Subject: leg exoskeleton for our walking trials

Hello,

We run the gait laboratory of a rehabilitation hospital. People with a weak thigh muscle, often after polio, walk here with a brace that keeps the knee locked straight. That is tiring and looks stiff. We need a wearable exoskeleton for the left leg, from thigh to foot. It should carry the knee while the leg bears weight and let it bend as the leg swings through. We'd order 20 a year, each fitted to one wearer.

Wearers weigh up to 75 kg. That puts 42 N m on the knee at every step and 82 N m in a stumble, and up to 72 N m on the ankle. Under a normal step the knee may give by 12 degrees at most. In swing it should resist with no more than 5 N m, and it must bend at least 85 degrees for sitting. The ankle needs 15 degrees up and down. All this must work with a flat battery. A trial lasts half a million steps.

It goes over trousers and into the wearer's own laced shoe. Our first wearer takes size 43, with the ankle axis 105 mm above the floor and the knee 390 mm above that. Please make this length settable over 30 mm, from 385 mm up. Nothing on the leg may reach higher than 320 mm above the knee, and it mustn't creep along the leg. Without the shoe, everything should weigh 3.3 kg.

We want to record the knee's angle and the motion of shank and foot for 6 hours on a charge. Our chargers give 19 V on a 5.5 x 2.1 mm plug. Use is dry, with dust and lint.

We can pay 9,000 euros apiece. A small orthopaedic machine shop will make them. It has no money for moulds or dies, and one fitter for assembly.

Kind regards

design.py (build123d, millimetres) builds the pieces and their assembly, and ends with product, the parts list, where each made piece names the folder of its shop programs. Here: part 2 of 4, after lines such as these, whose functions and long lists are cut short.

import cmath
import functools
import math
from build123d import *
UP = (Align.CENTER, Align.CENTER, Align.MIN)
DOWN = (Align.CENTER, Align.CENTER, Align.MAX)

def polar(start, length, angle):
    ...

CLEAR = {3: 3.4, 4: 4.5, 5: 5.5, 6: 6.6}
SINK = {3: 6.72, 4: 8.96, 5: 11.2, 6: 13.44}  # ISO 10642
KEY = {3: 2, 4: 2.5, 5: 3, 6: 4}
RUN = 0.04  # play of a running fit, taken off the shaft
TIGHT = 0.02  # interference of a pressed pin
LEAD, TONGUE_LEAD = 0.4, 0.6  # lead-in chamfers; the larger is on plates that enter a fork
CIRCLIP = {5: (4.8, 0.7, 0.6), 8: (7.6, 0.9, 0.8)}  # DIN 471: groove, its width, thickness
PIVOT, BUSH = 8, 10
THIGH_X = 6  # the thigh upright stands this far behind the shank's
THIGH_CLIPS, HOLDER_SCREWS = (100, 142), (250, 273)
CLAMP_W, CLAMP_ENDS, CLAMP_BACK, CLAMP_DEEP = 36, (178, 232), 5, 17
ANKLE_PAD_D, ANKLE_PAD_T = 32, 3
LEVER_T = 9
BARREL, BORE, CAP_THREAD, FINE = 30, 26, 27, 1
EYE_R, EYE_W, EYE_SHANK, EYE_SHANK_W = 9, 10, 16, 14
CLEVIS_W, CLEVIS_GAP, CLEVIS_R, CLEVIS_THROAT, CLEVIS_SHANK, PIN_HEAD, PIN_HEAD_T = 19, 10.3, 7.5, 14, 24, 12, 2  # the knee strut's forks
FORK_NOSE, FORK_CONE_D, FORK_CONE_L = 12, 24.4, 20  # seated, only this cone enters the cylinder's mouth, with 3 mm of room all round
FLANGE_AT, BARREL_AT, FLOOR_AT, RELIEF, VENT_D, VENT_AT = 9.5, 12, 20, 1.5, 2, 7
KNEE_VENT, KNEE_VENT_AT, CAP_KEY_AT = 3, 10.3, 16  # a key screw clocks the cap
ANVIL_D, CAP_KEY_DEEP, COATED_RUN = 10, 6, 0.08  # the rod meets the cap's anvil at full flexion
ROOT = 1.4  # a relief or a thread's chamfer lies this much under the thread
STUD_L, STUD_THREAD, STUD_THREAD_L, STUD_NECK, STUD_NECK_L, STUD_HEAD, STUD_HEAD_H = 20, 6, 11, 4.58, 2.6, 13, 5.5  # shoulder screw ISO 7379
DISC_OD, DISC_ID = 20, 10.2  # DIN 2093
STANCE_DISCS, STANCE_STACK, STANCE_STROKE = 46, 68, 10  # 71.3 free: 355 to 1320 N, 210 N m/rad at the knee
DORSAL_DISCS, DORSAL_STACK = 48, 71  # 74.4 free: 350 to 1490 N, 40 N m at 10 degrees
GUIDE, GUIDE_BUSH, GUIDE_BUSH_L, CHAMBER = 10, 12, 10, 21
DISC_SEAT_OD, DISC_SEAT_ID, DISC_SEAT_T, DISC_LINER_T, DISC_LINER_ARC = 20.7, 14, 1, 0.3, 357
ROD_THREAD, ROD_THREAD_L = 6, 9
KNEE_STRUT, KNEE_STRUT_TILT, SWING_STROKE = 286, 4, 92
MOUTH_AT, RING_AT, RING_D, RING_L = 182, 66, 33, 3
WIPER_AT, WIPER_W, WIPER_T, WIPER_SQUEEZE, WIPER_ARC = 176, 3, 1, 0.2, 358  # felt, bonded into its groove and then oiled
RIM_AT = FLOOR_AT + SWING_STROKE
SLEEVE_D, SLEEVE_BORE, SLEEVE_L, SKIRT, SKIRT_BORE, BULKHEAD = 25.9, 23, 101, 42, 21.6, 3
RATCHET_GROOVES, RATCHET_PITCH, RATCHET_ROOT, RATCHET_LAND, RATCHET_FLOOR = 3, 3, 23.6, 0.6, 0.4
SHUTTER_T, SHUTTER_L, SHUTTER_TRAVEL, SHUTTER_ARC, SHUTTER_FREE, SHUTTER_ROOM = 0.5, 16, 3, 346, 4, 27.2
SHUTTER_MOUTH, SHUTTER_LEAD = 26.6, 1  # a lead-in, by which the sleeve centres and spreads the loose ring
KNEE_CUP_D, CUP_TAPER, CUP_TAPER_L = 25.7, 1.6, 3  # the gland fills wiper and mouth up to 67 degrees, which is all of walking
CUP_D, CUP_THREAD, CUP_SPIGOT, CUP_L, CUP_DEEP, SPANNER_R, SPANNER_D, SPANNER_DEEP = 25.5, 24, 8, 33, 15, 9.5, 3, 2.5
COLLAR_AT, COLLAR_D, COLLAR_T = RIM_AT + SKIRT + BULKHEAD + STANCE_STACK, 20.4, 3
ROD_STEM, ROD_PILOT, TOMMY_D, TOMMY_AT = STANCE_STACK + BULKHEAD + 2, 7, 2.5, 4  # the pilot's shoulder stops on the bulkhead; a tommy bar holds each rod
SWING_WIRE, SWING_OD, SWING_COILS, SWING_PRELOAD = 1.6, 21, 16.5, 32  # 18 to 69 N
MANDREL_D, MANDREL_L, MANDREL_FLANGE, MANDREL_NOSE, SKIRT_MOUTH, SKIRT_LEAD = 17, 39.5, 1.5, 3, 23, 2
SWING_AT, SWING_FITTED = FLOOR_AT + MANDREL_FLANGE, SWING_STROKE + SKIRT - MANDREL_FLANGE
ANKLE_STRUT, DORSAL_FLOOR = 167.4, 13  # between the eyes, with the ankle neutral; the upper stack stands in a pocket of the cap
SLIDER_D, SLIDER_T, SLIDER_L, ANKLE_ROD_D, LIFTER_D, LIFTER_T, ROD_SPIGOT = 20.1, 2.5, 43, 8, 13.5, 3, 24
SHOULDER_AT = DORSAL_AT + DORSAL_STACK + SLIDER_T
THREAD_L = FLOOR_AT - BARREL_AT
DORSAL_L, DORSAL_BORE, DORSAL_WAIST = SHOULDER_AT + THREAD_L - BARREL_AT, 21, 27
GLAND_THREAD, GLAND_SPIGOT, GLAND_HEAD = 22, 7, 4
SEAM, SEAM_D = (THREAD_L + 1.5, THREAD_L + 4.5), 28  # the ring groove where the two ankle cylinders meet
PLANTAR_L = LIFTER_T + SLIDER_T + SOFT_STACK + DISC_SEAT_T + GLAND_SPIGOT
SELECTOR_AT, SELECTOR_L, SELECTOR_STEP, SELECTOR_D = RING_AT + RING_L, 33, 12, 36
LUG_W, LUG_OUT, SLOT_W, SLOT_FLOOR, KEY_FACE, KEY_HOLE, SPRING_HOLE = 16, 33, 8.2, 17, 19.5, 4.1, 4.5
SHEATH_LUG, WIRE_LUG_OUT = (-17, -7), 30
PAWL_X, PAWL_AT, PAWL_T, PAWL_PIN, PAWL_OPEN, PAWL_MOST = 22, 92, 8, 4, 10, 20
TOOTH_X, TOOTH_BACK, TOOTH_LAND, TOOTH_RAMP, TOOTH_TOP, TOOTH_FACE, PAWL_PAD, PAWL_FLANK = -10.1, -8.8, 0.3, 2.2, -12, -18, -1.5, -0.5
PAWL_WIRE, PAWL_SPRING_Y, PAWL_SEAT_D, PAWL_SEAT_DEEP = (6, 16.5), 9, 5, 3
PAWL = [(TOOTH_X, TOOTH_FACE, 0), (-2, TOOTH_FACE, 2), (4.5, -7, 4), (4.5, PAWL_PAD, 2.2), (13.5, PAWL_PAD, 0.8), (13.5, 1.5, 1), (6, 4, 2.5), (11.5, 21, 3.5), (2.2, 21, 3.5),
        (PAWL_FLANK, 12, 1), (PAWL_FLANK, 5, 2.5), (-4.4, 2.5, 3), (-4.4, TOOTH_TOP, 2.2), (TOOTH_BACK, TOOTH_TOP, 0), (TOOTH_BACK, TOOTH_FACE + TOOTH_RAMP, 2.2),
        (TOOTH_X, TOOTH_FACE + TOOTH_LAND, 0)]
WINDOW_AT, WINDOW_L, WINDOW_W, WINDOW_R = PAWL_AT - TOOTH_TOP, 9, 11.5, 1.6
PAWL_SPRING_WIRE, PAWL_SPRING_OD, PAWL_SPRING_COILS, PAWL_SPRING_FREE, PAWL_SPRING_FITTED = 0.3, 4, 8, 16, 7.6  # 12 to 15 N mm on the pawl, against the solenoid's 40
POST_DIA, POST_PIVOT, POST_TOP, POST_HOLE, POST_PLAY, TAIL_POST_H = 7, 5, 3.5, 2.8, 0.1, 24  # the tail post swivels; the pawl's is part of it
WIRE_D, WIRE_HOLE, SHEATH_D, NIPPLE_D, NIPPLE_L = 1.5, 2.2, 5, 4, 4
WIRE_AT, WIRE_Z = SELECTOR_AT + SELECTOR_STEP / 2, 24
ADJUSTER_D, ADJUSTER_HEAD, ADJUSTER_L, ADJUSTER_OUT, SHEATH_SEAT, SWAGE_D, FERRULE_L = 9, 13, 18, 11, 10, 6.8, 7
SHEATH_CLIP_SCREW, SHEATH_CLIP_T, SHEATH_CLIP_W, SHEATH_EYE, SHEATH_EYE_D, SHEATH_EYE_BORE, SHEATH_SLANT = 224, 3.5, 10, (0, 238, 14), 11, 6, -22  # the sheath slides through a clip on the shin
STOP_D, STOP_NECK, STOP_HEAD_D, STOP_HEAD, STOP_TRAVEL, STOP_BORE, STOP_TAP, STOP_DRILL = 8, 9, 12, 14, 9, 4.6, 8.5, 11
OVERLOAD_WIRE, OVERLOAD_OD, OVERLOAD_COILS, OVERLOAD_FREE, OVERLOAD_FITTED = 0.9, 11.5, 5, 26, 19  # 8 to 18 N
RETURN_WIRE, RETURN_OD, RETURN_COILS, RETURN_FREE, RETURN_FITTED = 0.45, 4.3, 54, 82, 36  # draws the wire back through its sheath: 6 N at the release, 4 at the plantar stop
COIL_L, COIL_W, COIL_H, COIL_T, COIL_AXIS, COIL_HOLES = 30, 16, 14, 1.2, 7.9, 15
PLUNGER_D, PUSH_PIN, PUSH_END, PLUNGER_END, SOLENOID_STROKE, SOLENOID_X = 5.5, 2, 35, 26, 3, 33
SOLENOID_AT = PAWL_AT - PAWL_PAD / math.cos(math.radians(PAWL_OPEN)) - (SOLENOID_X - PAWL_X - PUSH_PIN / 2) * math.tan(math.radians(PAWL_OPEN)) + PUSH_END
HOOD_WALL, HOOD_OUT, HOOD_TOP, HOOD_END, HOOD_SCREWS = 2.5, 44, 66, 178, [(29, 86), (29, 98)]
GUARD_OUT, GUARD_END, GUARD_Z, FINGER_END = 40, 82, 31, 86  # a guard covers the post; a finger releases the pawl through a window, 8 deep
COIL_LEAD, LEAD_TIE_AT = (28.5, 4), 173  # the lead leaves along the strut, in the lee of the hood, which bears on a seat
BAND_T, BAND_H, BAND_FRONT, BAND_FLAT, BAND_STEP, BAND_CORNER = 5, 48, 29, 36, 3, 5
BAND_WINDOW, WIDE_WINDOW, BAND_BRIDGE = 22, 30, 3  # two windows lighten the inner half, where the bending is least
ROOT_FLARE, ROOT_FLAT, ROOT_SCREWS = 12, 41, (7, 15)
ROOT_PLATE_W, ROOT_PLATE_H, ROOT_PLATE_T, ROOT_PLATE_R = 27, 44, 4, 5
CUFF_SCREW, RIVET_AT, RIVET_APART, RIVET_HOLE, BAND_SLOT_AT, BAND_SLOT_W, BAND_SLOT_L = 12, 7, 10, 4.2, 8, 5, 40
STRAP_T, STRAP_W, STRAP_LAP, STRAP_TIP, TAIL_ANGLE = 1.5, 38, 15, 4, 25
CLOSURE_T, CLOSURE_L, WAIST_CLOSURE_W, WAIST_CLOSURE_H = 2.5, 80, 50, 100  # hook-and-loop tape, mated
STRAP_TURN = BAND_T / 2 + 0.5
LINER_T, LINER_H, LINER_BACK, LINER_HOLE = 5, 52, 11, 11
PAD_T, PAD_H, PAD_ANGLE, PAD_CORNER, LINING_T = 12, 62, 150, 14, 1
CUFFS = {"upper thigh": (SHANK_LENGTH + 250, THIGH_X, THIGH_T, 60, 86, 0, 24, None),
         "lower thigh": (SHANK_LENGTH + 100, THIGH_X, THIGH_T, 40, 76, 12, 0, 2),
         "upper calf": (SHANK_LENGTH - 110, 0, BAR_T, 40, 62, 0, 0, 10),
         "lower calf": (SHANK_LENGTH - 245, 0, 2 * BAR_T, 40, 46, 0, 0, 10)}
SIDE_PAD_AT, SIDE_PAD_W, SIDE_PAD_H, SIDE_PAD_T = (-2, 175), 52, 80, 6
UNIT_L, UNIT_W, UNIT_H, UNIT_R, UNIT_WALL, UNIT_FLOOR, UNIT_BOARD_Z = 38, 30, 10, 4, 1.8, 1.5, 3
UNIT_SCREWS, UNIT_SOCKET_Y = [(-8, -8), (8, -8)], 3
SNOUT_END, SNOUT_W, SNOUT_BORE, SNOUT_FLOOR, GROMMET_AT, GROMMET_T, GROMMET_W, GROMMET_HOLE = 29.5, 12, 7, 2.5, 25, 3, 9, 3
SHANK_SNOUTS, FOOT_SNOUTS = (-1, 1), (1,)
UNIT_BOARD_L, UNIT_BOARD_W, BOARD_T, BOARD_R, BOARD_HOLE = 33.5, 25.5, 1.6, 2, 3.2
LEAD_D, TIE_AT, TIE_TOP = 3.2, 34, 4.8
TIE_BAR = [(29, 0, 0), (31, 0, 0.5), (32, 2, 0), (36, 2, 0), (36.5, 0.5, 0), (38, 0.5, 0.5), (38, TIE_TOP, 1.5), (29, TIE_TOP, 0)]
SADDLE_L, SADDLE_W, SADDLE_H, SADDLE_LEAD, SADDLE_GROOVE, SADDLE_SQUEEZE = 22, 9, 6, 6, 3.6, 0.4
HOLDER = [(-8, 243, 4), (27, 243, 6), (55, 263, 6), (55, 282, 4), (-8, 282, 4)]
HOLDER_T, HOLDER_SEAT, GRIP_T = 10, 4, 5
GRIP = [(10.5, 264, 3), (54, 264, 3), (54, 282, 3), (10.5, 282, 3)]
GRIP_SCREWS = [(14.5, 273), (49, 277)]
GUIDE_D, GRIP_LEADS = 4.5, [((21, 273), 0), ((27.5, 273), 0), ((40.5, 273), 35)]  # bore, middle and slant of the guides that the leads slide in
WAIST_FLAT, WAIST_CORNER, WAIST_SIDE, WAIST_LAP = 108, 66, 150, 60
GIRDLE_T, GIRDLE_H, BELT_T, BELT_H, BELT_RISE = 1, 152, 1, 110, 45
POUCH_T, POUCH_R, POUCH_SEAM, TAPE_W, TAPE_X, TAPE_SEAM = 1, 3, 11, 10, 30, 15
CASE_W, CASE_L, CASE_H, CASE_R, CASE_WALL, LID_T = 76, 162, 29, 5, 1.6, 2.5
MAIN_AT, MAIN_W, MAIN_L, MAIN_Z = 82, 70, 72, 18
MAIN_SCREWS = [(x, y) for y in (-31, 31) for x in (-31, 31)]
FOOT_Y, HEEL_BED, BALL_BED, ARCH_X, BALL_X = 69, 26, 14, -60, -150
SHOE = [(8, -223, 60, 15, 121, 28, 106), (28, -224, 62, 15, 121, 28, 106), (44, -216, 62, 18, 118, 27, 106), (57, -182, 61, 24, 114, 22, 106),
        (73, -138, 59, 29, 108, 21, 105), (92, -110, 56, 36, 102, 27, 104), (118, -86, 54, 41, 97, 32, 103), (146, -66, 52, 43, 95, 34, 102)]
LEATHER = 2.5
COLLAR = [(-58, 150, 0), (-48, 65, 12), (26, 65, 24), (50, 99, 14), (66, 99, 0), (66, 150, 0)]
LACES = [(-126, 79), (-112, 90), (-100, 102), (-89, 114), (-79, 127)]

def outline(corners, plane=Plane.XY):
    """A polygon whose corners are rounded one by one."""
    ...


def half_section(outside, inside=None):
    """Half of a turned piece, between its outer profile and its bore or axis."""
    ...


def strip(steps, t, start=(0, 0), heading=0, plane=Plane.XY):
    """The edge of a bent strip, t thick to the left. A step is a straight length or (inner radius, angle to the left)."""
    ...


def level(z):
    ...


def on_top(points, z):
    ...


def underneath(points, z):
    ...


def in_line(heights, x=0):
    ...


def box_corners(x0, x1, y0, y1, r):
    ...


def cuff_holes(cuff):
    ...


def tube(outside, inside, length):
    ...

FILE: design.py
def shoe_level(row, inset=0.0, z=None):
    height, toe, heel, ball_out, ball_in, heel_out, heel_in = row
    toe, heel = toe + inset, heel - inset
    ball, tip, waist = toe + 0.3 * (heel - toe), toe + 0.07 * (heel - toe), max(-40, toe + 0.5 * (heel - toe))
    middle = (ball_out + ball_in) / 2
    sides = [[(heel - 14, FOOT_Y + 0.72 * (rear - FOOT_Y)), (heel - 48, rear), (waist, rear), (ball, front), (tip, middle + 0.6 * (front - middle))]
             for front, rear in ((ball_in - inset, heel_in - inset), (ball_out + inset, heel_out + inset))]
    with BuildSketch(level(height if z is None else z)) as sketch:
        with BuildLine():
            add(Edge.make_spline([Vector(*p) for p in [(heel, FOOT_Y), *sides[0], (toe, middle), *sides[1][::-1]]], periodic=True, parameters=[0, 1, 2, 3.3, 5.3, 6.8, 7.8, 8.8, 10.3, 12.3, 13.6, 14.6, 15.6]))
        make_face()
    return sketch.sketch


SOLE_TOP = [(70, HEEL_BED, 0), (ARCH_X, HEEL_BED, 0), (BALL_X, BALL_BED, 0), (-240, BALL_BED + 6, 0)]


def make_shoe_sole():
    tread = [(-240, 10, 0), (-175, 0, 200), (-110, 0, 100), (-25, 10, 0), (-22, 0, 0), (70, 0, 0)]
    with BuildPart() as part:
        extrude(shoe_level(SHOE[1], -2, -1), HEEL_BED + 2, dir=(0, 0, 1))
        extrude(outline(SOLE_TOP + tread, Plane.XZ), 130, both=True, mode=Mode.INTERSECT)
    return part.part


def make_shoe_upper():
    """Its soft collar leans out a little on the stirrup."""
    with BuildPart() as part:
        loft([shoe_level(row) for row in SHOE])
        with Locations(*[Pos(x, FOOT_Y, z) * Rot(90, 0, 0) for x, z in LACES]):
            Cylinder(2.2, 30)
        loft([shoe_level(row, LEATHER, row[0] + (1 if row is SHOE[-1] else -1.5)) for row in SHOE], mode=Mode.SUBTRACT)
        extrude(outline(COLLAR, Plane.XZ), 130, both=True, mode=Mode.SUBTRACT)
        extrude(outline(SOLE_TOP + [(-240, 0, 0), (70, 0, 0)], Plane.XZ), 130, both=True, mode=Mode.SUBTRACT)
    return part.part


# ================================================================ struts
def male_thread(d, shoulder, tip):
    """Profile of a thread, from its relief at the shoulder to its chamfered tip."""
    way = math.copysign(1, tip - shoulder)
    return [(d - ROOT, shoulder), (d - ROOT, shoulder + way * RELIEF), (d, shoulder + way * RELIEF), (d, tip - way * ROOT / 2), (d - ROOT, tip)][::int(way)]


def journal(d, start, end):
    """Profile of a plain diameter with both ends chamfered."""
    return [(d - 2 * LEAD, start), (d, start + LEAD), (d, end - LEAD), (d - 2 * LEAD, end)]


def recess(bore, d, start, end):
    return [(bore, start), (d, start), (d, end), (bore, end)]


def sheath_fitting(thread):
    """Outside and bore of a hollow M6 stud with a collar, and a barrel that is swaged on the sheath."""
    floor = ADJUSTER_HEAD - SHEATH_SEAT
    return ([*male_thread(6, 0, -thread), (ADJUSTER_D, 0), *journal(ADJUSTER_D, 0, floor)[2:], (SWAGE_D, floor), *journal(SWAGE_D, 0, ADJUSTER_HEAD)[2:]],
            [(WIRE_HOLE, -thread), (WIRE_HOLE, floor), (SHEATH_D, floor), (SHEATH_D, ADJUSTER_HEAD)])


def clip_end(size, start, play=RUN):
    """Profile of a shaft's end, from its circlip groove on."""
    groove, width, _ = CIRCLIP[size]
    return [(size - play, start), (groove, start), (groove, start + width), (size - play, start + width), *journal(size - play, 0, start + width + size / 5)[2:]]


EYE_BLANK, FORK_BLANK = 22, 27
EYE_CAP = [(EYE_BLANK, -EYE_R), (EYE_BLANK, FLANGE_AT), (BARREL - 2, FLANGE_AT), (BARREL, FLANGE_AT + 1), (BARREL, BARREL_AT), *male_thread(CAP_THREAD, BARREL_AT, FLOOR_AT)]
EYE_CAP_BORE = [(0, FLANGE_AT), (0, DORSAL_FLOOR), (DORSAL_BORE, DORSAL_FLOOR), (DORSAL_BORE, FLOOR_AT - 0.2), (DORSAL_BORE + 0.4, FLOOR_AT)]
ANVIL_AT = COLLAR_AT - ROD_STEM - SWING_STROKE
FORK_CAP = [(FORK_BLANK, -EYE_R), (FORK_BLANK, FLANGE_AT), *EYE_CAP[2:5], (BORE - COATED_RUN, BARREL_AT), *journal(BORE - COATED_RUN, 0, FLOOR_AT)[2:], (ANVIL_D, FLOOR_AT),
            *journal(ANVIL_D, 0, ANVIL_AT)[2:]]
MANDREL = [*journal(SWING_OD, 0, 0)[:2], (SWING_OD, MANDREL_FLANGE), (MANDREL_D, MANDREL_FLANGE), (MANDREL_D, MANDREL_L - MANDREL_NOSE), (MANDREL_D - MANDREL_NOSE, MANDREL_L)]
MANDREL_BORE = ANVIL_D + 0.1
FORK_CONE = [(FORK_CONE_D, -CLEVIS_R), (FORK_CONE_D, CLEVIS_SHANK - FORK_CONE_L), (FORK_NOSE, CLEVIS_SHANK)]
PIN_CLIP_AT = CLEVIS_W + 0.1
CLEVIS_PIN = [*journal(PIN_HEAD, -PIN_HEAD_T, 0)[:2], (PIN_HEAD, 0), (PIVOT - RUN, 0), *clip_end(PIVOT, PIN_CLIP_AT)]
TUBE_D, WIPER_D = BARREL - COATED_RUN, SLEEVE_D + 2 * (WIPER_T - WIPER_SQUEEZE)
SHUTTER_RECESS = (RIM_AT - SHUTTER_TRAVEL, RIM_AT + SHUTTER_L)
OUTER_CYLINDER = [(TUBE_D, BARREL_AT), (TUBE_D, RING_AT - 1), (RING_D, RING_AT + 0.5), (RING_D, SELECTOR_AT), (TUBE_D, SELECTOR_AT), *journal(TUBE_D, 0, MOUTH_AT)[2:]]
OUTER_CYLINDER_BORE = [(BORE + 2 * LEAD, BARREL_AT), (BORE, BARREL_AT + LEAD), *recess(BORE, SHUTTER_ROOM, *SHUTTER_RECESS), *recess(BORE, WIPER_D, WIPER_AT, WIPER_AT + WIPER_W),
                       (BORE, MOUTH_AT - LEAD), (BORE + 2 * LEAD, MOUTH_AT)]
RATCHET_GROOVE = [(SLEEVE_D, RATCHET_LAND), (RATCHET_ROOT, RATCHET_PITCH - RATCHET_FLOOR), (RATCHET_ROOT, RATCHET_PITCH), (SLEEVE_D, RATCHET_PITCH)]
INNER_CYLINDER = [(SLEEVE_D - 0.4, 0), (SLEEVE_D, 0.2), *[(d, z + k * RATCHET_PITCH) for k in range(RATCHET_GROOVES) for d, z in RATCHET_GROOVE], (SLEEVE_D, SLEEVE_L)]
DISC_GUIDE_END = SKIRT + BULKHEAD + STANCE_STROKE + 1  # over the rod's pilot the discs are guided by their rims
INNER_CYLINDER_BORE = [(SKIRT_MOUTH, 0), (SKIRT_BORE, SKIRT_LEAD), (SKIRT_BORE, SKIRT), (ROD_PILOT, SKIRT), (ROD_PILOT, SKIRT + BULKHEAD), (COLLAR_D, SKIRT + BULKHEAD), (COLLAR_D, DISC_GUIDE_END),
                       (SLEEVE_BORE, DISC_GUIDE_END + 3), (SLEEVE_BORE, SLEEVE_L - CUP_SPIGOT - 1), (CUP_THREAD, SLEEVE_L - CUP_SPIGOT - 1), (CUP_THREAD, SLEEVE_L)]
KNEE_GLAND = [*male_thread(CUP_THREAD, 0, -CUP_SPIGOT), (KNEE_CUP_D, 0), (KNEE_CUP_D, CUP_L - CUP_TAPER_L), (KNEE_CUP_D - CUP_TAPER, CUP_L)]
KNEE_GLAND_BORE = [(CHAMBER, -CUP_SPIGOT), (CHAMBER, CUP_DEEP), (GUIDE_BUSH, CUP_DEEP), (GUIDE_BUSH, CUP_L - LEAD), (GUIDE_BUSH + 2 * LEAD, CUP_L)]
KNEE_ROD_END = KNEE_STRUT - CLEVIS_SHANK - COLLAR_AT
ROD_STOP = STANCE_STROKE - STANCE_STACK
KNEE_ROD = [*journal(ROD_PILOT - RUN, -ROD_STEM, 0)[:2], (ROD_PILOT - RUN, ROD_STOP), *journal(GUIDE - RUN, ROD_STOP, 0)[:2], (GUIDE - RUN, 0), (COLLAR_D, 0),
            *journal(COLLAR_D, 0, COLLAR_T)[2:], (GUIDE - RUN, COLLAR_T), (GUIDE - RUN, KNEE_ROD_END), *male_thread(ROD_THREAD, KNEE_ROD_END, KNEE_ROD_END + ROD_THREAD_L)]
DORSAL_CYLINDER = [(BARREL, 0), (BARREL, 10), (DORSAL_WAIST, 14), (DORSAL_WAIST, DORSAL_L - 14), (BARREL, DORSAL_L - 10), *journal(BARREL, 0, DORSAL_L)[2:]]
SOCKET_END = [(CAP_THREAD, 0), (CAP_THREAD, THREAD_L + 0.2 - RELIEF), (CAP_THREAD + 0.2, THREAD_L + 0.2 - RELIEF), (CAP_THREAD + 0.2, THREAD_L + 0.2), (DORSAL_BORE, THREAD_L + 0.2)]
DORSAL_CYLINDER_BORE = SOCKET_END + [(d, DORSAL_L - z) for d, z in SOCKET_END[::-1]]
PLANTAR_CYLINDER = [*male_thread(CAP_THREAD, THREAD_L, 0), *journal(BARREL, THREAD_L, 0)[:2], (BARREL, SEAM[0]), (SEAM_D, SEAM[0]), (SEAM_D, SEAM[1]), (BARREL, SEAM[1]),
                    (BARREL, PLANTAR_L - 1.5), (BARREL - 3, PLANTAR_L)]
PLANTAR_CYLINDER_BORE = [(LIFTER_D + 0.5, 0), (LIFTER_D + 0.5, LIFTER_T), (CHAMBER, LIFTER_T), (CHAMBER, PLANTAR_L - GLAND_SPIGOT - 1), (GLAND_THREAD, PLANTAR_L - GLAND_SPIGOT - 1), (GLAND_THREAD, PLANTAR_L)]
ANKLE_GLAND = [*male_thread(GLAND_THREAD, 0, -GLAND_SPIGOT), (CUP_D, 0), *journal(CUP_D, 0, GLAND_HEAD)[2:]]
ANKLE_GLAND_BORE = [(GUIDE_BUSH, -GLAND_SPIGOT), (GUIDE_BUSH, GLAND_HEAD - LEAD), (GUIDE_BUSH + 2 * LEAD, GLAND_HEAD)]
ANKLE_ROD_END = ANKLE_STRUT - EYE_SHANK - SHOULDER_AT
ANKLE_ROD = [*journal(ANKLE_ROD_D - RUN, -ROD_SPIGOT, 0)[:2], (ANKLE_ROD_D - RUN, 0), (LIFTER_D, 0), (LIFTER_D, LIFTER_T), (ANKLE_ROD_D - RUN, LIFTER_T), (ANKLE_ROD_D - RUN, ANKLE_ROD_END),
             *male_thread(ROD_THREAD, ANKLE_ROD_END, ANKLE_ROD_END + ROD_THREAD_L)]
SLIDER = [*journal(SLIDER_D, 0, 0)[:2], (SLIDER_D, SLIDER_T), (GUIDE - RUN, SLIDER_T), (GUIDE - RUN, SLIDER_L - 1), (GUIDE - RUN - 0.6, SLIDER_L)]
SLIDER_BORE = [(ANKLE_ROD_D + 2 * LEAD, 0), (ANKLE_ROD_D, LEAD), (ANKLE_ROD_D, SLIDER_L)]
TAIL_POST = [*[(d, -z) for d, z in clip_end(POST_PIVOT, LEVER_T + POST_PLAY)[::-1]], (POST_PIVOT - RUN, 0), (POST_DIA, 0), *journal(POST_DIA, 0, TAIL_POST_H + POST_TOP)[2:]]
STOP_CLIP_AT, STOP_FRONT = SHEATH_LUG[1] - SHEATH_LUG[0] + CIRCLIP[STOP_D][2] - CIRCLIP[STOP_D][1], -OVERLOAD_FITTED - STOP_HEAD
RETURN_AT = STOP_FRONT + FERRULE_L  # the return spring stands on the ferrule's tip
SHEATH_PLUNGER = [*journal(STOP_HEAD_D, STOP_FRONT, 0)[:2], (STOP_HEAD_D, -OVERLOAD_FITTED), (STOP_NECK, -OVERLOAD_FITTED), (STOP_NECK, -STOP_TRAVEL), (STOP_D - 2 * RUN, -STOP_TRAVEL),
                  *clip_end(STOP_D, STOP_CLIP_AT, 2 * RUN)]
SHEATH_PLUNGER_BORE = [(6, STOP_FRONT), (6, STOP_FRONT + STOP_TAP), (5, STOP_FRONT + STOP_TAP), (5, STOP_FRONT + STOP_DRILL), (STOP_BORE, STOP_FRONT + STOP_DRILL),
                       (STOP_BORE, SHEATH_PLUNGER[-1][1] - 1), (STOP_BORE + 1.15, SHEATH_PLUNGER[-1][1])]


def turned(outside, inside=None):
    with BuildPart() as part:
        revolve(half_section(outside, inside), Axis.Z)
    return part.part


def make_strut_stud():
    top = STUD_L + STUD_HEAD_H
    with BuildPart() as part:
        revolve(half_section([*journal(STUD_THREAD, -STUD_THREAD_L, 0)[:2], (STUD_THREAD, -STUD_NECK_L), (STUD_NECK, -STUD_NECK_L), (STUD_NECK, 0), *journal(PIVOT - RUN, 0, 0)[:2],
                              (PIVOT - RUN, STUD_L), (STUD_HEAD, STUD_L), *journal(STUD_HEAD, 0, top)[2:]]), Axis.Z)
        with BuildSketch(level(top)):
            RegularPolygon(KEY[STUD_THREAD] / 2, 6, major_radius=False)
        extrude(amount=-0.6 * STUD_HEAD_H, mode=Mode.SUBTRACT)
    return part.part


def make_eye_cap():
    with BuildPart() as part:
        revolve(half_section(EYE_CAP[2:], EYE_CAP_BORE), Axis.Z)
        with BuildSketch(Plane.XZ):
            Circle(EYE_R)
            Rectangle(2 * EYE_R, FLANGE_AT, align=(Align.CENTER, Align.MIN))
        extrude(amount=EYE_W / 2, both=True)
        with Locations(Pos(0, EYE_W / 2, 0) * Rot(-90, 0, 0)):
            CounterSinkHole(BUSH / 2, BUSH / 2 + LEAD, EYE_W, 90)
        with Locations((0, -VENT_AT)):
            Hole(VENT_D / 2)
    return part.part


def make_fork_cap():
    with BuildPart() as part:
        with BuildSketch(Plane.XZ):
            Circle(EYE_R)
            Rectangle(2 * EYE_R, FLANGE_AT, align=(Align.CENTER, Align.MIN))
        extrude(amount=CLEVIS_W / 2, both=True)
        Box(BARREL, CLEVIS_GAP, BARREL, mode=Mode.SUBTRACT)
        revolve(half_section(FORK_CAP[2:]), Axis.Z)
        with Locations(Pos(0, CLEVIS_W / 2, 0) * Rot(-90, 0, 0)):
            CounterSinkHole(PIVOT / 2, PIVOT / 2 + LEAD, CLEVIS_W, 90)
        with Locations((KNEE_VENT_AT, 0)):
            Hole(KNEE_VENT / 2)
        with Locations(Pos(-BORE / 2, 0, CAP_KEY_AT) * Rot(0, -90, 0)):
            Hole(2, CAP_KEY_DEEP)
    return part.part


def rod_fork_outline():
    with BuildSketch(Plane.XZ) as sketch:
        Circle(CLEVIS_R)
        Rectangle(2 * CLEVIS_R, CLEVIS_SHANK, align=(Align.CENTER, Align.MIN))
    return sketch.sketch


def make_rod_fork():
    """Z runs from its pin toward the rod."""
    with BuildPart() as part:
        extrude(rod_fork_outline(), CLEVIS_W / 2, both=True)
        revolve(half_section(FORK_CONE), Axis.Z, mode=Mode.INTERSECT)
        with Locations(Pos(0, -CLEVIS_W / 2, 0) * Rot(90, 0, 0)):
            CounterSinkHole(PIVOT / 2, PIVOT / 2 + LEAD, CLEVIS_W, 90)
        Box(BARREL, CLEVIS_GAP, 2 * CLEVIS_THROAT, mode=Mode.SUBTRACT)
        Hole(ROD_THREAD / 2)
    return part.part


def make_clevis_pin():
    return turned(CLEVIS_PIN)


def make_rod_eye():
    with BuildPart() as part:
        with BuildSketch() as eye:
            Circle(EYE_R)
            Rectangle(EYE_SHANK_W, EYE_SHANK, align=(Align.CENTER, Align.MIN))
            fillet(eye.vertices().filter_by_position(Axis.Y, 1, EYE_R), 6)
        extrude(amount=EYE_W / 2, both=True)
        with Locations((0, 0, EYE_W / 2)):
            CounterSinkHole(BUSH / 2, BUSH / 2 + LEAD, counter_sink_angle=90)
        with Locations(Rot(-90, 0, 0)):
            Cylinder(ROD_THREAD / 2, EYE_SHANK, align=UP, mode=Mode.SUBTRACT)
    return part.part


def make_outer_cylinder():
    with BuildPart() as part:
        revolve(half_section(OUTER_CYLINDER, OUTER_CYLINDER_BORE), Axis.Z)
        with BuildSketch(Plane.YZ):  # the pawl's tooth bears on the upper edge of this window
            with Locations((0, WINDOW_AT + WINDOW_L / 2)):
                RectangleRounded(WINDOW_W, WINDOW_L, WINDOW_R)
        extrude(amount=BARREL, mode=Mode.SUBTRACT)
        with Locations(*[Pos(0, 0, s) * Rot(0, -90, 0) for s in (CAP_KEY_AT, PAWL_AT)]):  # two key screws set the cap's fork and the selector in one plane
            Cylinder(KEY_HOLE / 2, BARREL, align=UP, mode=Mode.SUBTRACT)
    return part.part


def make_inner_cylinder():
    return turned(INNER_CYLINDER, INNER_CYLINDER_BORE)


def gland(outside, inside):
    with BuildPart() as part:
        revolve(half_section(outside, inside), Axis.Z)
        with Locations(*on_top([(-SPANNER_R, 0), (SPANNER_R, 0)], outside[-1][1])):
            Hole(SPANNER_D / 2, SPANNER_DEEP)
    return part.part


def make_knee_gland():
    return gland(KNEE_GLAND, KNEE_GLAND_BORE)


def make_ankle_gland():
    return gland(ANKLE_GLAND, ANKLE_GLAND_BORE)


def rod(profile, shoulder):
    with BuildPart() as part:
        revolve(half_section(profile), Axis.Z)
        with Locations(Pos(0, 0, shoulder - TOMMY_AT) * Rot(0, 90, 0)):
            Hole(TOMMY_D / 2)
    return part.part


def make_knee_rod():
    return rod(KNEE_ROD, KNEE_ROD_END)


def make_ankle_rod():
    return rod(ANKLE_ROD, ANKLE_ROD_END)


def make_dorsal_cylinder():
    return turned(DORSAL_CYLINDER, DORSAL_CYLINDER_BORE)


def make_plantar_cylinder():
    return turned(PLANTAR_CYLINDER, PLANTAR_CYLINDER_BORE)


def make_ankle_slider():
    return turned(SLIDER, SLIDER_BORE)


def make_disc_seat():
    return tube(DISC_SEAT_OD, DISC_SEAT_ID, DISC_SEAT_T)


def make_spring_mandrel():
    return turned(MANDREL, [(MANDREL_BORE, 0), (MANDREL_BORE, MANDREL_L)])


def make_cable_adjuster():
    return turned(*sheath_fitting(ADJUSTER_L))


def make_sheath_ferrule():
    return turned(*sheath_fitting(FERRULE_L))


SHEATH_EYE_PLACE = Pos(*SHEATH_EYE) * Rot(0, 0, SHEATH_SLANT) * Rot(0, 90, 0)


def make_sheath_clip():
    """Its heel hooks over the length clamp's upper edge, and keeps it from turning."""
    half, (_, y, z) = SHEATH_CLIP_W / 2, SHEATH_EYE
    with BuildPart() as part:
        extrude(outline(box_corners(-half, half, SHEATH_CLIP_SCREW - half, y, 3), level(CLAMP_BACK)), SHEATH_CLIP_T, dir=(0, 0, 1))
        extrude(outline(box_corners(-half, half, CLAMP_ENDS[1], y + 3, 1), level(1)), z - 1, dir=(0, 0, 1))
        with Locations(SHEATH_EYE_PLACE):
            Cylinder(SHEATH_EYE_D / 2, SHEATH_CLIP_W + 4)
            Hole(SHEATH_EYE_BORE / 2)
        with Locations((0, SHEATH_CLIP_SCREW)):
            Hole(CLEAR[3] / 2)
    return part.part


def make_sheath_plunger():
    return turned(SHEATH_PLUNGER, SHEATH_PLUNGER_BORE)


def make_tail_post():
    with BuildPart() as part:
        revolve(half_section(TAIL_POST), Axis.Z)
        with Locations(Pos(0, 0, TAIL_POST_H) * Rot(0, 90, 0)):
            Hole(POST_HOLE / 2)
    return part.part


def make_overload_spring():
    return tube(OVERLOAD_OD, OVERLOAD_OD - 2 * OVERLOAD_WIRE, OVERLOAD_FITTED)


def make_return_spring():
    return tube(RETURN_OD, RETURN_OD - 2 * RETURN_WIRE, RETURN_FITTED)


# split rings: outside diameter, thickness, arc and length
WIPER = (WIPER_D, WIPER_T, WIPER_ARC, WIPER_W)
SHUTTER = (SLEEVE_D + 2 * SHUTTER_T, SHUTTER_T, SHUTTER_ARC, SHUTTER_L)
DISC_LINER = (DORSAL_BORE, DISC_LINER_T, DISC_LINER_ARC, DORSAL_STACK + SLIDER_T - 0.3)


def split_ring(outside, t, arc, length):
    with BuildPart() as part:
        extrude(strip([(outside / 2 - t, arc)], t, (0, -outside / 2)), length, dir=(0, 0, 1))
    return part.part


def make_wiper():
    return split_ring(*WIPER)


SHUTTER_LEAD_IN = [(SLEEVE_D, SHUTTER_L - SHUTTER_LEAD), (SHUTTER_MOUTH, SHUTTER_L)]


def make_ratchet_shutter():
    with BuildPart() as part:
        add(split_ring(*SHUTTER))
        revolve(half_section(SHUTTER_LEAD_IN), Axis.Z, mode=Mode.SUBTRACT)
    return part.part


def make_disc_liner():
    return split_ring(*DISC_LINER)


def make_swing_spring():
    return tube(SWING_OD, SWING_OD - 2 * SWING_WIRE, SWING_FITTED)


def make_pawl_spring():
    return tube(PAWL_SPRING_OD, PAWL_SPRING_OD - 2 * PAWL_SPRING_WIRE, PAWL_SPRING_FITTED)


def disc_stack(count, t, length):
    """Disc springs in series, with an outer edge at each end."""
    pitch, land = length / count, 0.3
    outer, inner = [], []
    for k in range(0, count, 2):
        z = k * pitch
        outer += [(DISC_OD, z + t), (DISC_ID + 2 * land, z + pitch), (DISC_OD, z + 2 * pitch - t)]
        inner += [(DISC_OD - 2 * land, z), (DISC_ID, z + pitch - t), (DISC_ID, z + pitch + t)]
    return turned([(DISC_OD, 0), *outer, (DISC_OD, length)], [*inner, (DISC_OD - 2 * land, length)])


# ================================================================ selector
def selector_outlines():
    """The housing at the sheath's lug and at the pawl's fork."""
    with BuildSketch() as ring:
        Circle(SELECTOR_D / 2)
        Polygon((0, -5), (0, 5), (-14, 9), (-KEY_FACE, 5), (-KEY_FACE, -5), (-14, -9), align=None)
        with Locations((SLOT_FLOOR, 0)):
            Rectangle(5, 20, align=(Align.MIN, Align.CENTER), mode=Mode.SUBTRACT)
    with BuildSketch() as upper:
        add(ring.sketch)
        with Locations((SHEATH_LUG[0], 0)):
            RectangleRounded(SHEATH_LUG[1] - SHEATH_LUG[0], WIRE_LUG_OUT, 1, align=Align.MIN)
        fillet(upper.vertices().filter_by(lambda v: round(v.X, 3) in SHEATH_LUG and v.Y < SELECTOR_D / 2), 2.2)
    with BuildSketch() as lower:
        add(ring.sketch)
        fillet(lower.vertices().group_by(Axis.X)[1], 4.5)
        RectangleRounded(LUG_OUT, LUG_W, 1, align=(Align.MIN, Align.CENTER))
        fillet(lower.vertices().filter_by(lambda v: abs(abs(v.Y) - LUG_W / 2) < 0.01 and 2 < v.X < SELECTOR_D / 2), 4.5)
    return upper.sketch, lower.sketch


def make_selector_housing():
    """A collar on the outer cylinder, along Z: a fork for the pawl behind, a lug for the sheath's plunger outside."""
    step, (upper, lower) = SELECTOR_AT + SELECTOR_STEP, selector_outlines()
    with BuildPart() as part:
        with BuildSketch(level(SELECTOR_AT)):
            add(upper)
        extrude(amount=SELECTOR_STEP)
        with BuildSketch(level(step)):
            add(lower)
            with Locations((SLOT_FLOOR, 0)):
                Rectangle(LUG_OUT, SLOT_W, align=(Align.MIN, Align.CENTER), mode=Mode.SUBTRACT)
        extrude(amount=SELECTOR_L - SELECTOR_STEP)
        with Locations(*underneath([(0, 0)], SELECTOR_AT)):
            CounterSinkHole(BARREL / 2, BARREL / 2 + LEAD, counter_sink_angle=90)
        with Locations(Pos(PAWL_X, 0, PAWL_AT) * Rot(90, 0, 0)):
            Hole((PAWL_PIN - TIGHT) / 2)
        with Locations(*[Pos(x, 0, s) * Rot(90, 0, 0) for x, s in HOOD_SCREWS]):
            Hole(1.5)
        with Locations(Pos(SHEATH_LUG[0], WIRE_Z, WIRE_AT) * Rot(0, -90, 0)):
            Hole(STOP_D / 2)
        with Locations(Pos(0, 0, PAWL_AT) * Rot(0, -90, 0)):
            Cylinder(2, BARREL, align=UP, mode=Mode.SUBTRACT)
        with Locations(Pos(0, 0, PAWL_AT - PAWL_SPRING_Y) * Rot(0, 90, 0)):
            Cylinder(SPRING_HOLE / 2, BARREL, align=UP, mode=Mode.SUBTRACT)
    return part.part

def make_pawl():
    """Drawn engaged."""
    with BuildPart() as part:
        extrude(outline(PAWL), PAWL_T / 2, both=True)
        Hole((PAWL_PIN + RUN) / 2)
        with Locations(PAWL_WIRE):
            Cylinder(POST_DIA / 2, WIRE_Z + POST_TOP, align=UP)
            with Locations(Pos(0, 0, WIRE_Z) * Rot(0, 0, -PAWL_OPEN) * Rot(0, 90, 0)):
                Hole(POST_HOLE / 2)
        with Locations(Pos(PAWL_FLANK + PAWL_SEAT_DEEP, PAWL_SPRING_Y) * Rot(0, -90, 0)):
            Cylinder(PAWL_SEAT_D / 2, 10, align=UP, mode=Mode.SUBTRACT)
    return part.part


def make_solenoid_hood():
    """Carries the solenoid, stops its plunger and guards the pawl and its post; open toward the cylinder, on which its walls bear."""
    top, half, floor = -HOOD_TOP, LUG_W / 2, -SOLENOID_AT - PLUNGER_END - SOLENOID_STROKE
    low, crown = -SELECTOR_AT - SELECTOR_L - 0.5, COIL_L / 2 + 3 - SOLENOID_AT
    side = [(20, top, 1), (GUARD_OUT, top, 4), (GUARD_OUT, -FINGER_END, 10), (HOOD_OUT, crown, 20), (HOOD_OUT, floor - 1, 12), (17, -HOOD_END, 0), (8, -HOOD_END, 0), (8, low, 0), (20, low, 1)]
    room = [(0, top - HOOD_WALL, 0), (GUARD_OUT - HOOD_WALL, top - HOOD_WALL, 0), (GUARD_OUT - HOOD_WALL, -FINGER_END, 0), (HOOD_OUT - HOOD_WALL, crown, 0), (HOOD_OUT - HOOD_WALL, floor, 4), (0, floor, 0)]
    with BuildPart() as part:
        extrude(outline(side), half + HOOD_WALL, both=True)
        fillet(part.edges().filter_by(Plane.XY).filter_by(lambda e: e.center().X > 20.1), 0.9)
        extrude(outline([(20, top, 1), (20, -GUARD_END, 1), (GUARD_OUT, -GUARD_END, 4), (GUARD_OUT, top, 4)]), GUARD_Z, dir=(0, 0, 1))
        fillet(part.edges().group_by(Axis.Z)[-1], 0.9)
        extrude(outline(room), half, both=True, mode=Mode.SUBTRACT)
        extrude(outline(box_corners(0, GUARD_OUT - HOOD_WALL, HOOD_WALL - GUARD_END, top - HOOD_WALL, 0)), GUARD_Z - HOOD_WALL, dir=(0, 0, 1), mode=Mode.SUBTRACT)
        extrude(outline(box_corners(LUG_OUT, HOOD_OUT, -FINGER_END, top - HOOD_WALL, 0)), half - 0.5, both=True, mode=Mode.SUBTRACT)  # finger window
        with Locations(Pos(0, -WIRE_AT, WIRE_Z) * Rot(0, 90, 0)):
            Hole(NIPPLE_D / 2 + 1.5)
        with Locations(Rot(90, 0, 0)):
            Cylinder(BARREL / 2 + 0.2, MOUTH_AT, align=UP, mode=Mode.SUBTRACT)
        Box(24, 2 * MOUTH_AT, BARREL, mode=Mode.SUBTRACT)
        with Locations(*[(x, -s) for x, s in HOOD_SCREWS]):
            Hole(CLEAR[3] / 2)
        with Locations(*[(SOLENOID_X, side * COIL_HOLES / 2 - SOLENOID_AT) for side in (-1, 1)]):
            Cylinder(CLEAR[3] / 2, BARREL, align=DOWN, mode=Mode.SUBTRACT)
        with Locations(Pos(COIL_LEAD[0], -SOLENOID_AT, COIL_LEAD[1]) * Rot(90, 0, 0)):
            Cylinder(LEAD_D / 2 + 1, HOOD_END, align=UP, mode=Mode.SUBTRACT)
        with Locations((COIL_LEAD[0], -LEAD_TIE_AT - 3, COIL_LEAD[1] - LEAD_D / 2)):  # the lead is tied to this lip
            Box(6, 12, 4, align=(Align.CENTER, Align.MIN, Align.MAX))
    return part.part


def make_solenoid_frame():
    with BuildPart() as part:
        Box(COIL_L, COIL_W, COIL_H, align=UP)
        with Locations((0, 0, COIL_T)):
            Box(COIL_L - 2 * COIL_T, COIL_W, COIL_H, align=UP, mode=Mode.SUBTRACT)
        with Locations((-COIL_HOLES / 2, 0), (COIL_HOLES / 2, 0)):
            Hole(1.5)
        with Locations((COIL_L / 2, COIL_LEAD[0] - SOLENOID_X, LUG_W / 2 + COIL_LEAD[1])):
            Box(5, 5, 4, align=(Align.MAX, Align.CENTER, Align.CENTER))
        with Locations(Pos(0, 0, COIL_AXIS) * Rot(0, 90, 0)):
            Cylinder(COIL_H - COIL_AXIS - 0.4, COIL_L)
            Hole(PUSH_PIN / 2 + 0.05)
            with Locations((0, 0, -0.2 * COIL_L)):
                Cylinder(PLUNGER_D / 2 + 0.05, COIL_L, align=UP, mode=Mode.SUBTRACT)
    return part.part


def make_solenoid_plunger():
    return turned([(PUSH_PIN, -PUSH_END), (PUSH_PIN, -0.2 * COIL_L), (PLUNGER_D, -0.2 * COIL_L), (PLUNGER_D, PLUNGER_END)])


# ================================================================ cuffs: X to the rear, Y toward the other leg, Z up the leg; the upright's inner face is y = 0
def band_flat(cuff):
    return ROOT_FLAT if "thigh" in cuff else BAND_FLAT


def band_flare(cuff):
    return ROOT_FLARE if "thigh" in cuff else 0


def band_steps(cuff, inset=0, back=0):
    corner, rear = (r - inset for r in CUFFS[cuff][3:5])
    return [band_flat(cuff) - back, (corner, 50), BAND_STEP, (rear, 80), BAND_STEP, (corner, 50), band_flat(cuff) - back]


def band_width(cuff):
    corner, rear = (r + BAND_T for r in CUFFS[cuff][3:5])
    turn = math.radians(50)
    return 2 * (corner * (1 - math.cos(turn)) + BAND_STEP * math.sin(turn) + rear * math.cos(turn))


def band_windows(cuff):
    """Centre, mean radius, end angles and height of the windows in the band's back and in its inner corner."""
    corner, rear = (r + BAND_T / 2 for r in CUFFS[cuff][3:5])
    inner = (band_flat(cuff) - BAND_FRONT, band_width(cuff) - corner - BAND_T / 2)
    back = polar(polar(inner, corner - rear, 40), BAND_STEP, -50)
    high = BAND_WINDOW if CUFFS[cuff][7] else WIDE_WINDOW  # a strap with a pad pulls on the band's far end
    return [(back, rear, 0, 40 - math.degrees((high / 2 + BAND_BRIDGE) / rear), high), (inner, corner, 40 + math.degrees((WIDE_WINDOW / 2 + BAND_BRIDGE) / corner), 90, WIDE_WINDOW)]


def strap_radius(cuff):
    return (band_width(cuff) - BAND_T / 2 - STRAP_TURN - STRAP_T - CUFFS[cuff][6]) / 2


def strap_steps(cuff):
    """From the rivets round the front of the leg, out through the band's slot, and back onto its closure."""
    (side, front), r = CUFFS[cuff][5:7], strap_radius(cuff)
    to_slot = side + BAND_SLOT_AT - BAND_SLOT_W / 2 - 1
    round_leg = [(r, -90), front, (r, -90)] if front else [(r, -180)]
    shift = (2 * STRAP_TURN - CLOSURE_T) / (1 - math.cos(math.radians(TAIL_ANGLE)))
    tail = [(r + STRAP_T + 2 * STRAP_TURN - shift, TAIL_ANGLE), shift * math.sin(math.radians(TAIL_ANGLE)), (r + STRAP_T + CLOSURE_T, closure_angle(cuff)), STRAP_TIP]
    return [STRAP_LAP + side, *round_leg, to_slot, (STRAP_TURN, 180), to_slot, *tail]


def closure_angle(cuff):
    return round(math.degrees(CLOSURE_L / (strap_radius(cuff) + STRAP_T + CLOSURE_T)))


def closure(cuff):
    """Hook tape sewn to the strap's tail, on loop tape sewn to its front."""
    (side, front), r = CUFFS[cuff][5:7], strap_radius(cuff)
    start = polar((-BAND_FRONT - side, r + front), r + STRAP_T + CLOSURE_T, 90 + TAIL_ANGLE)
    with BuildPart() as part:
        extrude(strip([(r + STRAP_T, closure_angle(cuff))], CLOSURE_T, start, 180 + TAIL_ANGLE), STRAP_W / 2, both=True)
    return part.part


def through_side(points):
    return [Pos(x, 0, z) * Rot(90, 0, 0) for x, z in points]


CUFF_RIVETS = [(RIVET_AT - BAND_FRONT, side * RIVET_APART) for side in (-1, 1)]


def window_end(r, high, rolled):
    """A round hole along X through a band of this mean radius; rolling spreads it outside."""
    with BuildPart() as part:
        for distance in (r - BAND_T, r + BAND_T):
            with BuildSketch(Plane.YZ.offset(distance)):
                Ellipse(distance * math.tan(high / 2 / r) if rolled else high / 2, high / 2 + 0.05)
        loft(ruled=True)
    return part.part


def cuff_strip(steps, t, start, height, flare):
    """A strip round the back of the leg, with round corners; a flared root tapers off over the first bend."""
    flat, (corner, angle) = steps[:2]
    middle = Plane(origin=(start[0] + flat, start[1] + t / 2), x_dir=polar((0, 0), 1, angle / 2), z_dir=polar((0, 0), 1, angle / 2 - 90))
    chord, root = (2 * corner + t) * math.sin(math.radians(angle / 2)), (height + flare) / 2
    with BuildPart() as part:
        extrude(strip(steps[:2], t, start), root, both=True)
        if flare:
            for side in (-1, 1):
                wedge = [(-chord, root + flare / 2), (2 * chord, root - flare), (2 * chord, root + flare / 2)]
                extrude(outline([(x, side * z, 0) for x, z in wedge], middle), chord, both=True, mode=Mode.SUBTRACT)
        extrude(strip(steps, t, start), height / 2, both=True)
        fillet(part.edges().filter_by(Axis.Y).group_by(Axis.X)[0], BAND_CORNER)
    return part.part


def band(cuff):
    with BuildPart() as part:
        add(cuff_strip(band_steps(cuff), BAND_T, (-BAND_FRONT, 0), BAND_H, band_flare(cuff)))
        with Locations(*through_side(cuff_holes(cuff))):
            Hole(CLEAR[5] / 2, 2 * BAND_T)
        with Locations(*through_side(CUFF_RIVETS)):
            Hole(RIVET_HOLE / 2, 2 * BAND_T)
        with BuildSketch(Plane.XZ.offset(-band_width(cuff))):  # the strap turns back here
            with Locations((BAND_SLOT_AT - BAND_FRONT, 0)):
                RectangleRounded(BAND_SLOT_W, BAND_SLOT_L, 1)
        extrude(amount=2 * BAND_T, both=True, mode=Mode.SUBTRACT)
        for centre, r, start, end, high in band_windows(cuff):
            with Locations(Pos(*centre, -high / 2) * Rot(0, 0, start)):
                Cylinder(r + BAND_T, high, end - start, align=None, mode=Mode.SUBTRACT)
            for angle in (start, end):
                add(Pos(*centre) * Rot(0, 0, angle) * window_end(r, high, rolled=angle < 90), mode=Mode.SUBTRACT)
    return part.part


def root_plate():
    with BuildSketch() as sketch:
        RectangleRounded(ROOT_PLATE_W, ROOT_PLATE_H, ROOT_PLATE_R)
    return sketch.sketch


def make_band_plate():
    with BuildPart() as part:
        extrude(root_plate(), ROOT_PLATE_T)
        with Locations(*on_top(cuff_holes("thigh"), ROOT_PLATE_T)):
            CounterSinkHole(CLEAR[5] / 2, SINK[5] / 2, counter_sink_angle=90)
    return part.part


def liner_openings(cuff):
    """The plate or the screws' heads lie sunk below the foam's face."""
    with BuildSketch() as sketch:
        if "thigh" in cuff:
            offset(root_plate(), 0.5)
        else:
            with Locations(*cuff_holes(cuff)):
                Circle(LINER_HOLE / 2)
    return sketch.sketch


def liner(cuff):
    with BuildPart() as part:
        add(cuff_strip(band_steps(cuff, LINER_T, LINER_BACK), LINER_T, (LINER_BACK - BAND_FRONT, BAND_T), LINER_H, band_flare(cuff)))
        with BuildSketch(Plane.XZ):
            add(liner_openings(cuff))
        extrude(amount=-BAND_T - 2 * LINER_T, mode=Mode.SUBTRACT)
    return part.part


def strap(cuff):
    with BuildPart() as part:
        extrude(strip(strap_steps(cuff), STRAP_T, (STRAP_LAP - BAND_FRONT, 0), 180), STRAP_W / 2, both=True)
        with Locations(*through_side(CUFF_RIVETS)):
            Hole(RIVET_HOLE / 2, 2 * STRAP_T)
    return part.part


def make_strap_doubler():
    """A second ply, stitched on under the rivets' washers"""
    with BuildPart() as part:
        extrude(outline(box_corners(-BAND_FRONT, STRAP_LAP - BAND_FRONT, -STRAP_W / 2, STRAP_W / 2, 0)), STRAP_T, dir=(0, 0, 1))
        with Locations(*CUFF_RIVETS):
            Hole(RIVET_HOLE / 2)
    return part.part


def pad_layer(cuff, inset, t):
    """A curved pad with round corners, about Z, its middle toward -X."""
    outer = strap_radius(cuff) - inset
    spread = PAD_CORNER / (outer - t / 2)  # a corner takes this angle, in radians
    cuts = []
    for distance in (0.8 * (outer - t), outer + 1):
        with BuildSketch(Plane.YZ.offset(distance)) as corners:
            with Locations((0, PAD_H / 2 - PAD_CORNER)):
                Rectangle(2 * spread * distance, 2 * PAD_CORNER, align=Align.MIN)
                Ellipse(distance * math.tan(spread) * 1.005, PAD_CORNER + 0.05, mode=Mode.SUBTRACT)
        cuts.append(corners.sketch)
    with BuildPart() as corner:
        loft(cuts, ruled=True)
    with BuildPart() as part:
        with BuildSketch(Plane.XZ):
            with Locations((-outer, 0)):
                Rectangle(t, PAD_H / 2, align=Align.MIN)
        revolve(axis=Axis.Z, revolution_arc=PAD_ANGLE / 2)
        add(corner.part, rotation=(0, 0, 180 + PAD_ANGLE / 2 - math.degrees(spread)), mode=Mode.SUBTRACT)
        mirror(about=Plane.XY)
        mirror(about=Plane.XZ)
    return part.part


def make_upper_thigh_band():
    return band("upper thigh")


def make_lower_thigh_band():
    return band("lower thigh")


def make_upper_calf_band():
    return band("upper calf")


def make_lower_calf_band():
    return band("lower calf")


def make_upper_thigh_liner():
    return liner("upper thigh")


def make_lower_thigh_liner():
    return liner("lower thigh")


def make_upper_calf_liner():
    return liner("upper calf")


def make_lower_calf_liner():
    return liner("lower calf")


def make_upper_thigh_strap():
    return strap("upper thigh")


def make_lower_thigh_strap():
    return strap("lower thigh")


def make_upper_calf_strap():
    return strap("upper calf")


def make_lower_calf_strap():
    return strap("lower calf")


def make_lower_thigh_pad():
    return pad_layer("lower thigh", 0, PAD_T)


def make_upper_calf_pad():
    return pad_layer("upper calf", 0, PAD_T)


def make_lower_calf_pad():
    return pad_layer("lower calf", 0, PAD_T)


def make_lower_thigh_lining():
    return pad_layer("lower thigh", PAD_T, LINING_T)


def make_upper_calf_lining():
    return pad_layer("upper calf", PAD_T, LINING_T)


def make_lower_calf_lining():
    return pad_layer("lower calf", PAD_T, LINING_T)


def make_ankle_pad():
    return tube(ANKLE_PAD_D, 0, ANKLE_PAD_T)


def make_side_pad():
    with BuildPart() as part:
        with BuildSketch():
            RectangleRounded(SIDE_PAD_W, SIDE_PAD_H, 12)
        extrude(amount=SIDE_PAD_T)
    return part.part


# ================================================================ inertial units and lead holders
def unit_outline(snouts):
    with BuildSketch() as sketch:
        RectangleRounded(UNIT_L, UNIT_W, UNIT_R)
        with Locations(*[(side * SNOUT_END / 2, UNIT_SOCKET_Y) for side in snouts]):
            RectangleRounded(SNOUT_END, SNOUT_W, 1.5)
    return sketch.sketch


def unit_case(snouts):
    with BuildPart() as part:
        extrude(unit_outline(snouts), UNIT_H)
        with BuildSketch(level(UNIT_BOARD_Z)):
            RectangleRounded(UNIT_L - 2 * UNIT_WALL, UNIT_W - 2 * UNIT_WALL, UNIT_R - UNIT_WALL)
        extrude(amount=UNIT_H, mode=Mode.SUBTRACT)
        with BuildSketch(level(UNIT_FLOOR)):  # the board lies on a ledge and two bosses
            RectangleRounded(UNIT_BOARD_L - 2, UNIT_BOARD_W - 2, 1.5)
            with Locations(*UNIT_SCREWS):
                Circle(4, mode=Mode.SUBTRACT)
        extrude(amount=UNIT_H, mode=Mode.SUBTRACT)
        for side in snouts:
            for start, end, width, floor in ((0, GROMMET_AT, SNOUT_BORE, UNIT_BOARD_Z + 1), (GROMMET_AT, GROMMET_AT + GROMMET_T, GROMMET_W, SNOUT_FLOOR),
                                             (GROMMET_AT, SNOUT_END, LEAD_D + 0.8, TIE_TOP)):
                with Locations((side * (start + end) / 2, UNIT_SOCKET_Y, floor)):
                    Box(end - start, width, UNIT_H, align=UP, mode=Mode.SUBTRACT)
            extrude(outline([(side * x, z, r) for x, z, r in TIE_BAR], Plane.XZ.offset(-UNIT_SOCKET_Y)), 4, both=True)
        with Locations(*UNIT_SCREWS):
            Hole(CLEAR[3] / 2)
    return part.part


def unit_lid(snouts):
    with BuildPart() as part:
        extrude(unit_outline(snouts), UNIT_FLOOR)
        chamfer(part.edges().group_by(Axis.Z)[-1], 0.6)
        with Locations((0, UNIT_W / 2 - UNIT_WALL - 0.8)):  # locating rib
            Box(UNIT_L - 10, 1.2, 1.5, align=DOWN)
        with Locations(*UNIT_SCREWS):
            Cylinder(3, UNIT_H - UNIT_BOARD_Z - BOARD_T, align=DOWN)
            Hole(CLEAR[3] / 2)
    return part.part


def make_inertial_case():
    return unit_case(SHANK_SNOUTS)


def make_inertial_lid():
    return unit_lid(SHANK_SNOUTS)


def make_foot_inertial_case():
    return unit_case(FOOT_SNOUTS)


def make_foot_inertial_lid():
    return unit_lid(FOOT_SNOUTS)


def make_lead_grommet():
    """Threaded on before the plug is crimped; it grips the lead's jacket."""
    axis = TIE_TOP + LEAD_D / 2
    with BuildPart() as part:
        extrude(outline(box_corners(-GROMMET_W / 2, GROMMET_W / 2, SNOUT_FLOOR - axis, UNIT_H - axis, 0)), GROMMET_T, dir=(0, 0, 1))
        Hole(GROMMET_HOLE / 2)
    return part.part


def board(length, width, holes):
    with BuildPart() as part:
        with BuildSketch():
            RectangleRounded(length, width, BOARD_R)
        extrude(amount=BOARD_T)
        with Locations(*holes):
            Hole(BOARD_HOLE / 2)
    return part.part


def make_inertial_board():
    return board(UNIT_BOARD_L, UNIT_BOARD_W, UNIT_SCREWS)


def make_main_board():
    return board(MAIN_W, MAIN_L, MAIN_SCREWS)


def make_lead_saddle():
    with BuildPart() as part:
        with BuildSketch():
            RectangleRounded(SADDLE_L, SADDLE_W, 2.5)
        extrude(amount=SADDLE_H)
        fillet(part.edges().group_by(Axis.Z)[-1], 1.2)
        with BuildSketch(Plane.XZ):
            with Locations((-SADDLE_LEAD, 0), (SADDLE_LEAD, 0)):
                SlotOverall(2 * SADDLE_GROOVE, SADDLE_GROOVE, rotation=90)
        extrude(amount=SADDLE_W, both=True, mode=Mode.SUBTRACT)
        with Locations((0, 0, LEAD_D - SADDLE_SQUEEZE)):  # a rib bites on the jackets
            Box(2 * SADDLE_LEAD + SADDLE_GROOVE + 1, 2, 2, align=UP)
        Hole(CLEAR[3] / 2)
    return part.part


GROOVES = [Pos(*middle, HOLDER_T) * Rot(0, 0, slant) * Rot(90, 0, 0) for middle, slant in GRIP_LEADS]


def make_lead_holder():
    with BuildPart() as part:
        extrude(outline(HOLDER), HOLDER_SEAT, dir=(0, 0, 1))
        extrude(outline(GRIP), HOLDER_T, dir=(0, 0, 1))
        with Locations(*GROOVES):
            Hole(GUIDE_D / 2)
        with Locations(*in_line(HOLDER_SCREWS, THIGH_X)):
            Hole(CLEAR[3] / 2)
        with Locations(*on_top(GRIP_SCREWS, HOLDER_T)):
            Hole(2, 7)
    return part.part


def make_lead_guide():
    with BuildPart() as part:
        extrude(outline(GRIP, level(HOLDER_T)), GRIP_T, dir=(0, 0, 1))
        fillet(part.edges().group_by(Axis.Z)[-1], 1)
        with Locations(*GROOVES):
            Hole(GUIDE_D / 2)
        with Locations(*GRIP_SCREWS):
            Hole(CLEAR[3] / 2)
    return part.part


# ================================================================ waist unit
def waist_path(t, under=0):
    """Start and steps of a wrap: once round the waist from the front, over the layer under it and over its own start."""
    corner, front, lapped = WAIST_CORNER + under, (WAIST_SIDE + WAIST_LAP) / 2, under and under + CLOSURE_T
    start = (-WAIST_FLAT / 2 - corner - lapped, WAIST_CORNER + WAIST_SIDE - front)
    return start, [front, (corner + (WAIST_FLAT + lapped) / 2, -180), WAIST_SIDE, (corner, -90), WAIST_FLAT + lapped + t + CLOSURE_T, (corner, -90), front]


def waist_wrap(t, height, under=0):
    start, steps = waist_path(t, under)
    with BuildPart() as part:
        extrude(strip(steps, t, start, 90), height, dir=(0, 0, 1))
    return part.part


def make_waist_band():
    return waist_wrap(GIRDLE_T, GIRDLE_H)


def make_belt():
    return waist_wrap(BELT_T, BELT_H, GIRDLE_T)


def make_waist_closure():
    with BuildPart() as part:
        Box(CLOSURE_T, WAIST_CLOSURE_W, WAIST_CLOSURE_H, align=(Align.MAX, Align.CENTER, Align.CENTER))
    return part.part


POUCH_DEEP = CASE_H + LID_T + 0.2
POUCH_SIDE = POUCH_DEEP - 2 * POUCH_R - POUCH_T
POUCH_STEPS = [POUCH_SEAM, (POUCH_R, 90), POUCH_SIDE, (POUCH_R, -90), CASE_W + 0.4 - 2 * POUCH_R, (POUCH_R, -90), POUCH_SIDE, (POUCH_R, 90), POUCH_SEAM]
POUCH_START = (-CASE_W / 2 - 0.2 - POUCH_R - POUCH_T - POUCH_SEAM, 0)


def make_pouch():
    with BuildPart() as part:
        extrude(strip(POUCH_STEPS, POUCH_T, POUCH_START), GIRDLE_H, dir=(0, 0, 1))
    return part.part


TAPE_START = (-GIRDLE_T - POUCH_T, TAPE_SEAM)
TAPE_STEPS = [TAPE_SEAM, (POUCH_T, 90), GIRDLE_T + POUCH_DEEP - POUCH_T, (POUCH_T, 90), TAPE_SEAM]


def make_pouch_tape():
    """Two of these close the pouch's bottom beside the sockets."""
    with BuildPart() as part:
        extrude(strip(TAPE_STEPS, POUCH_T, TAPE_START, -90, Plane.YZ), TAPE_W / 2, both=True)
    return part.part
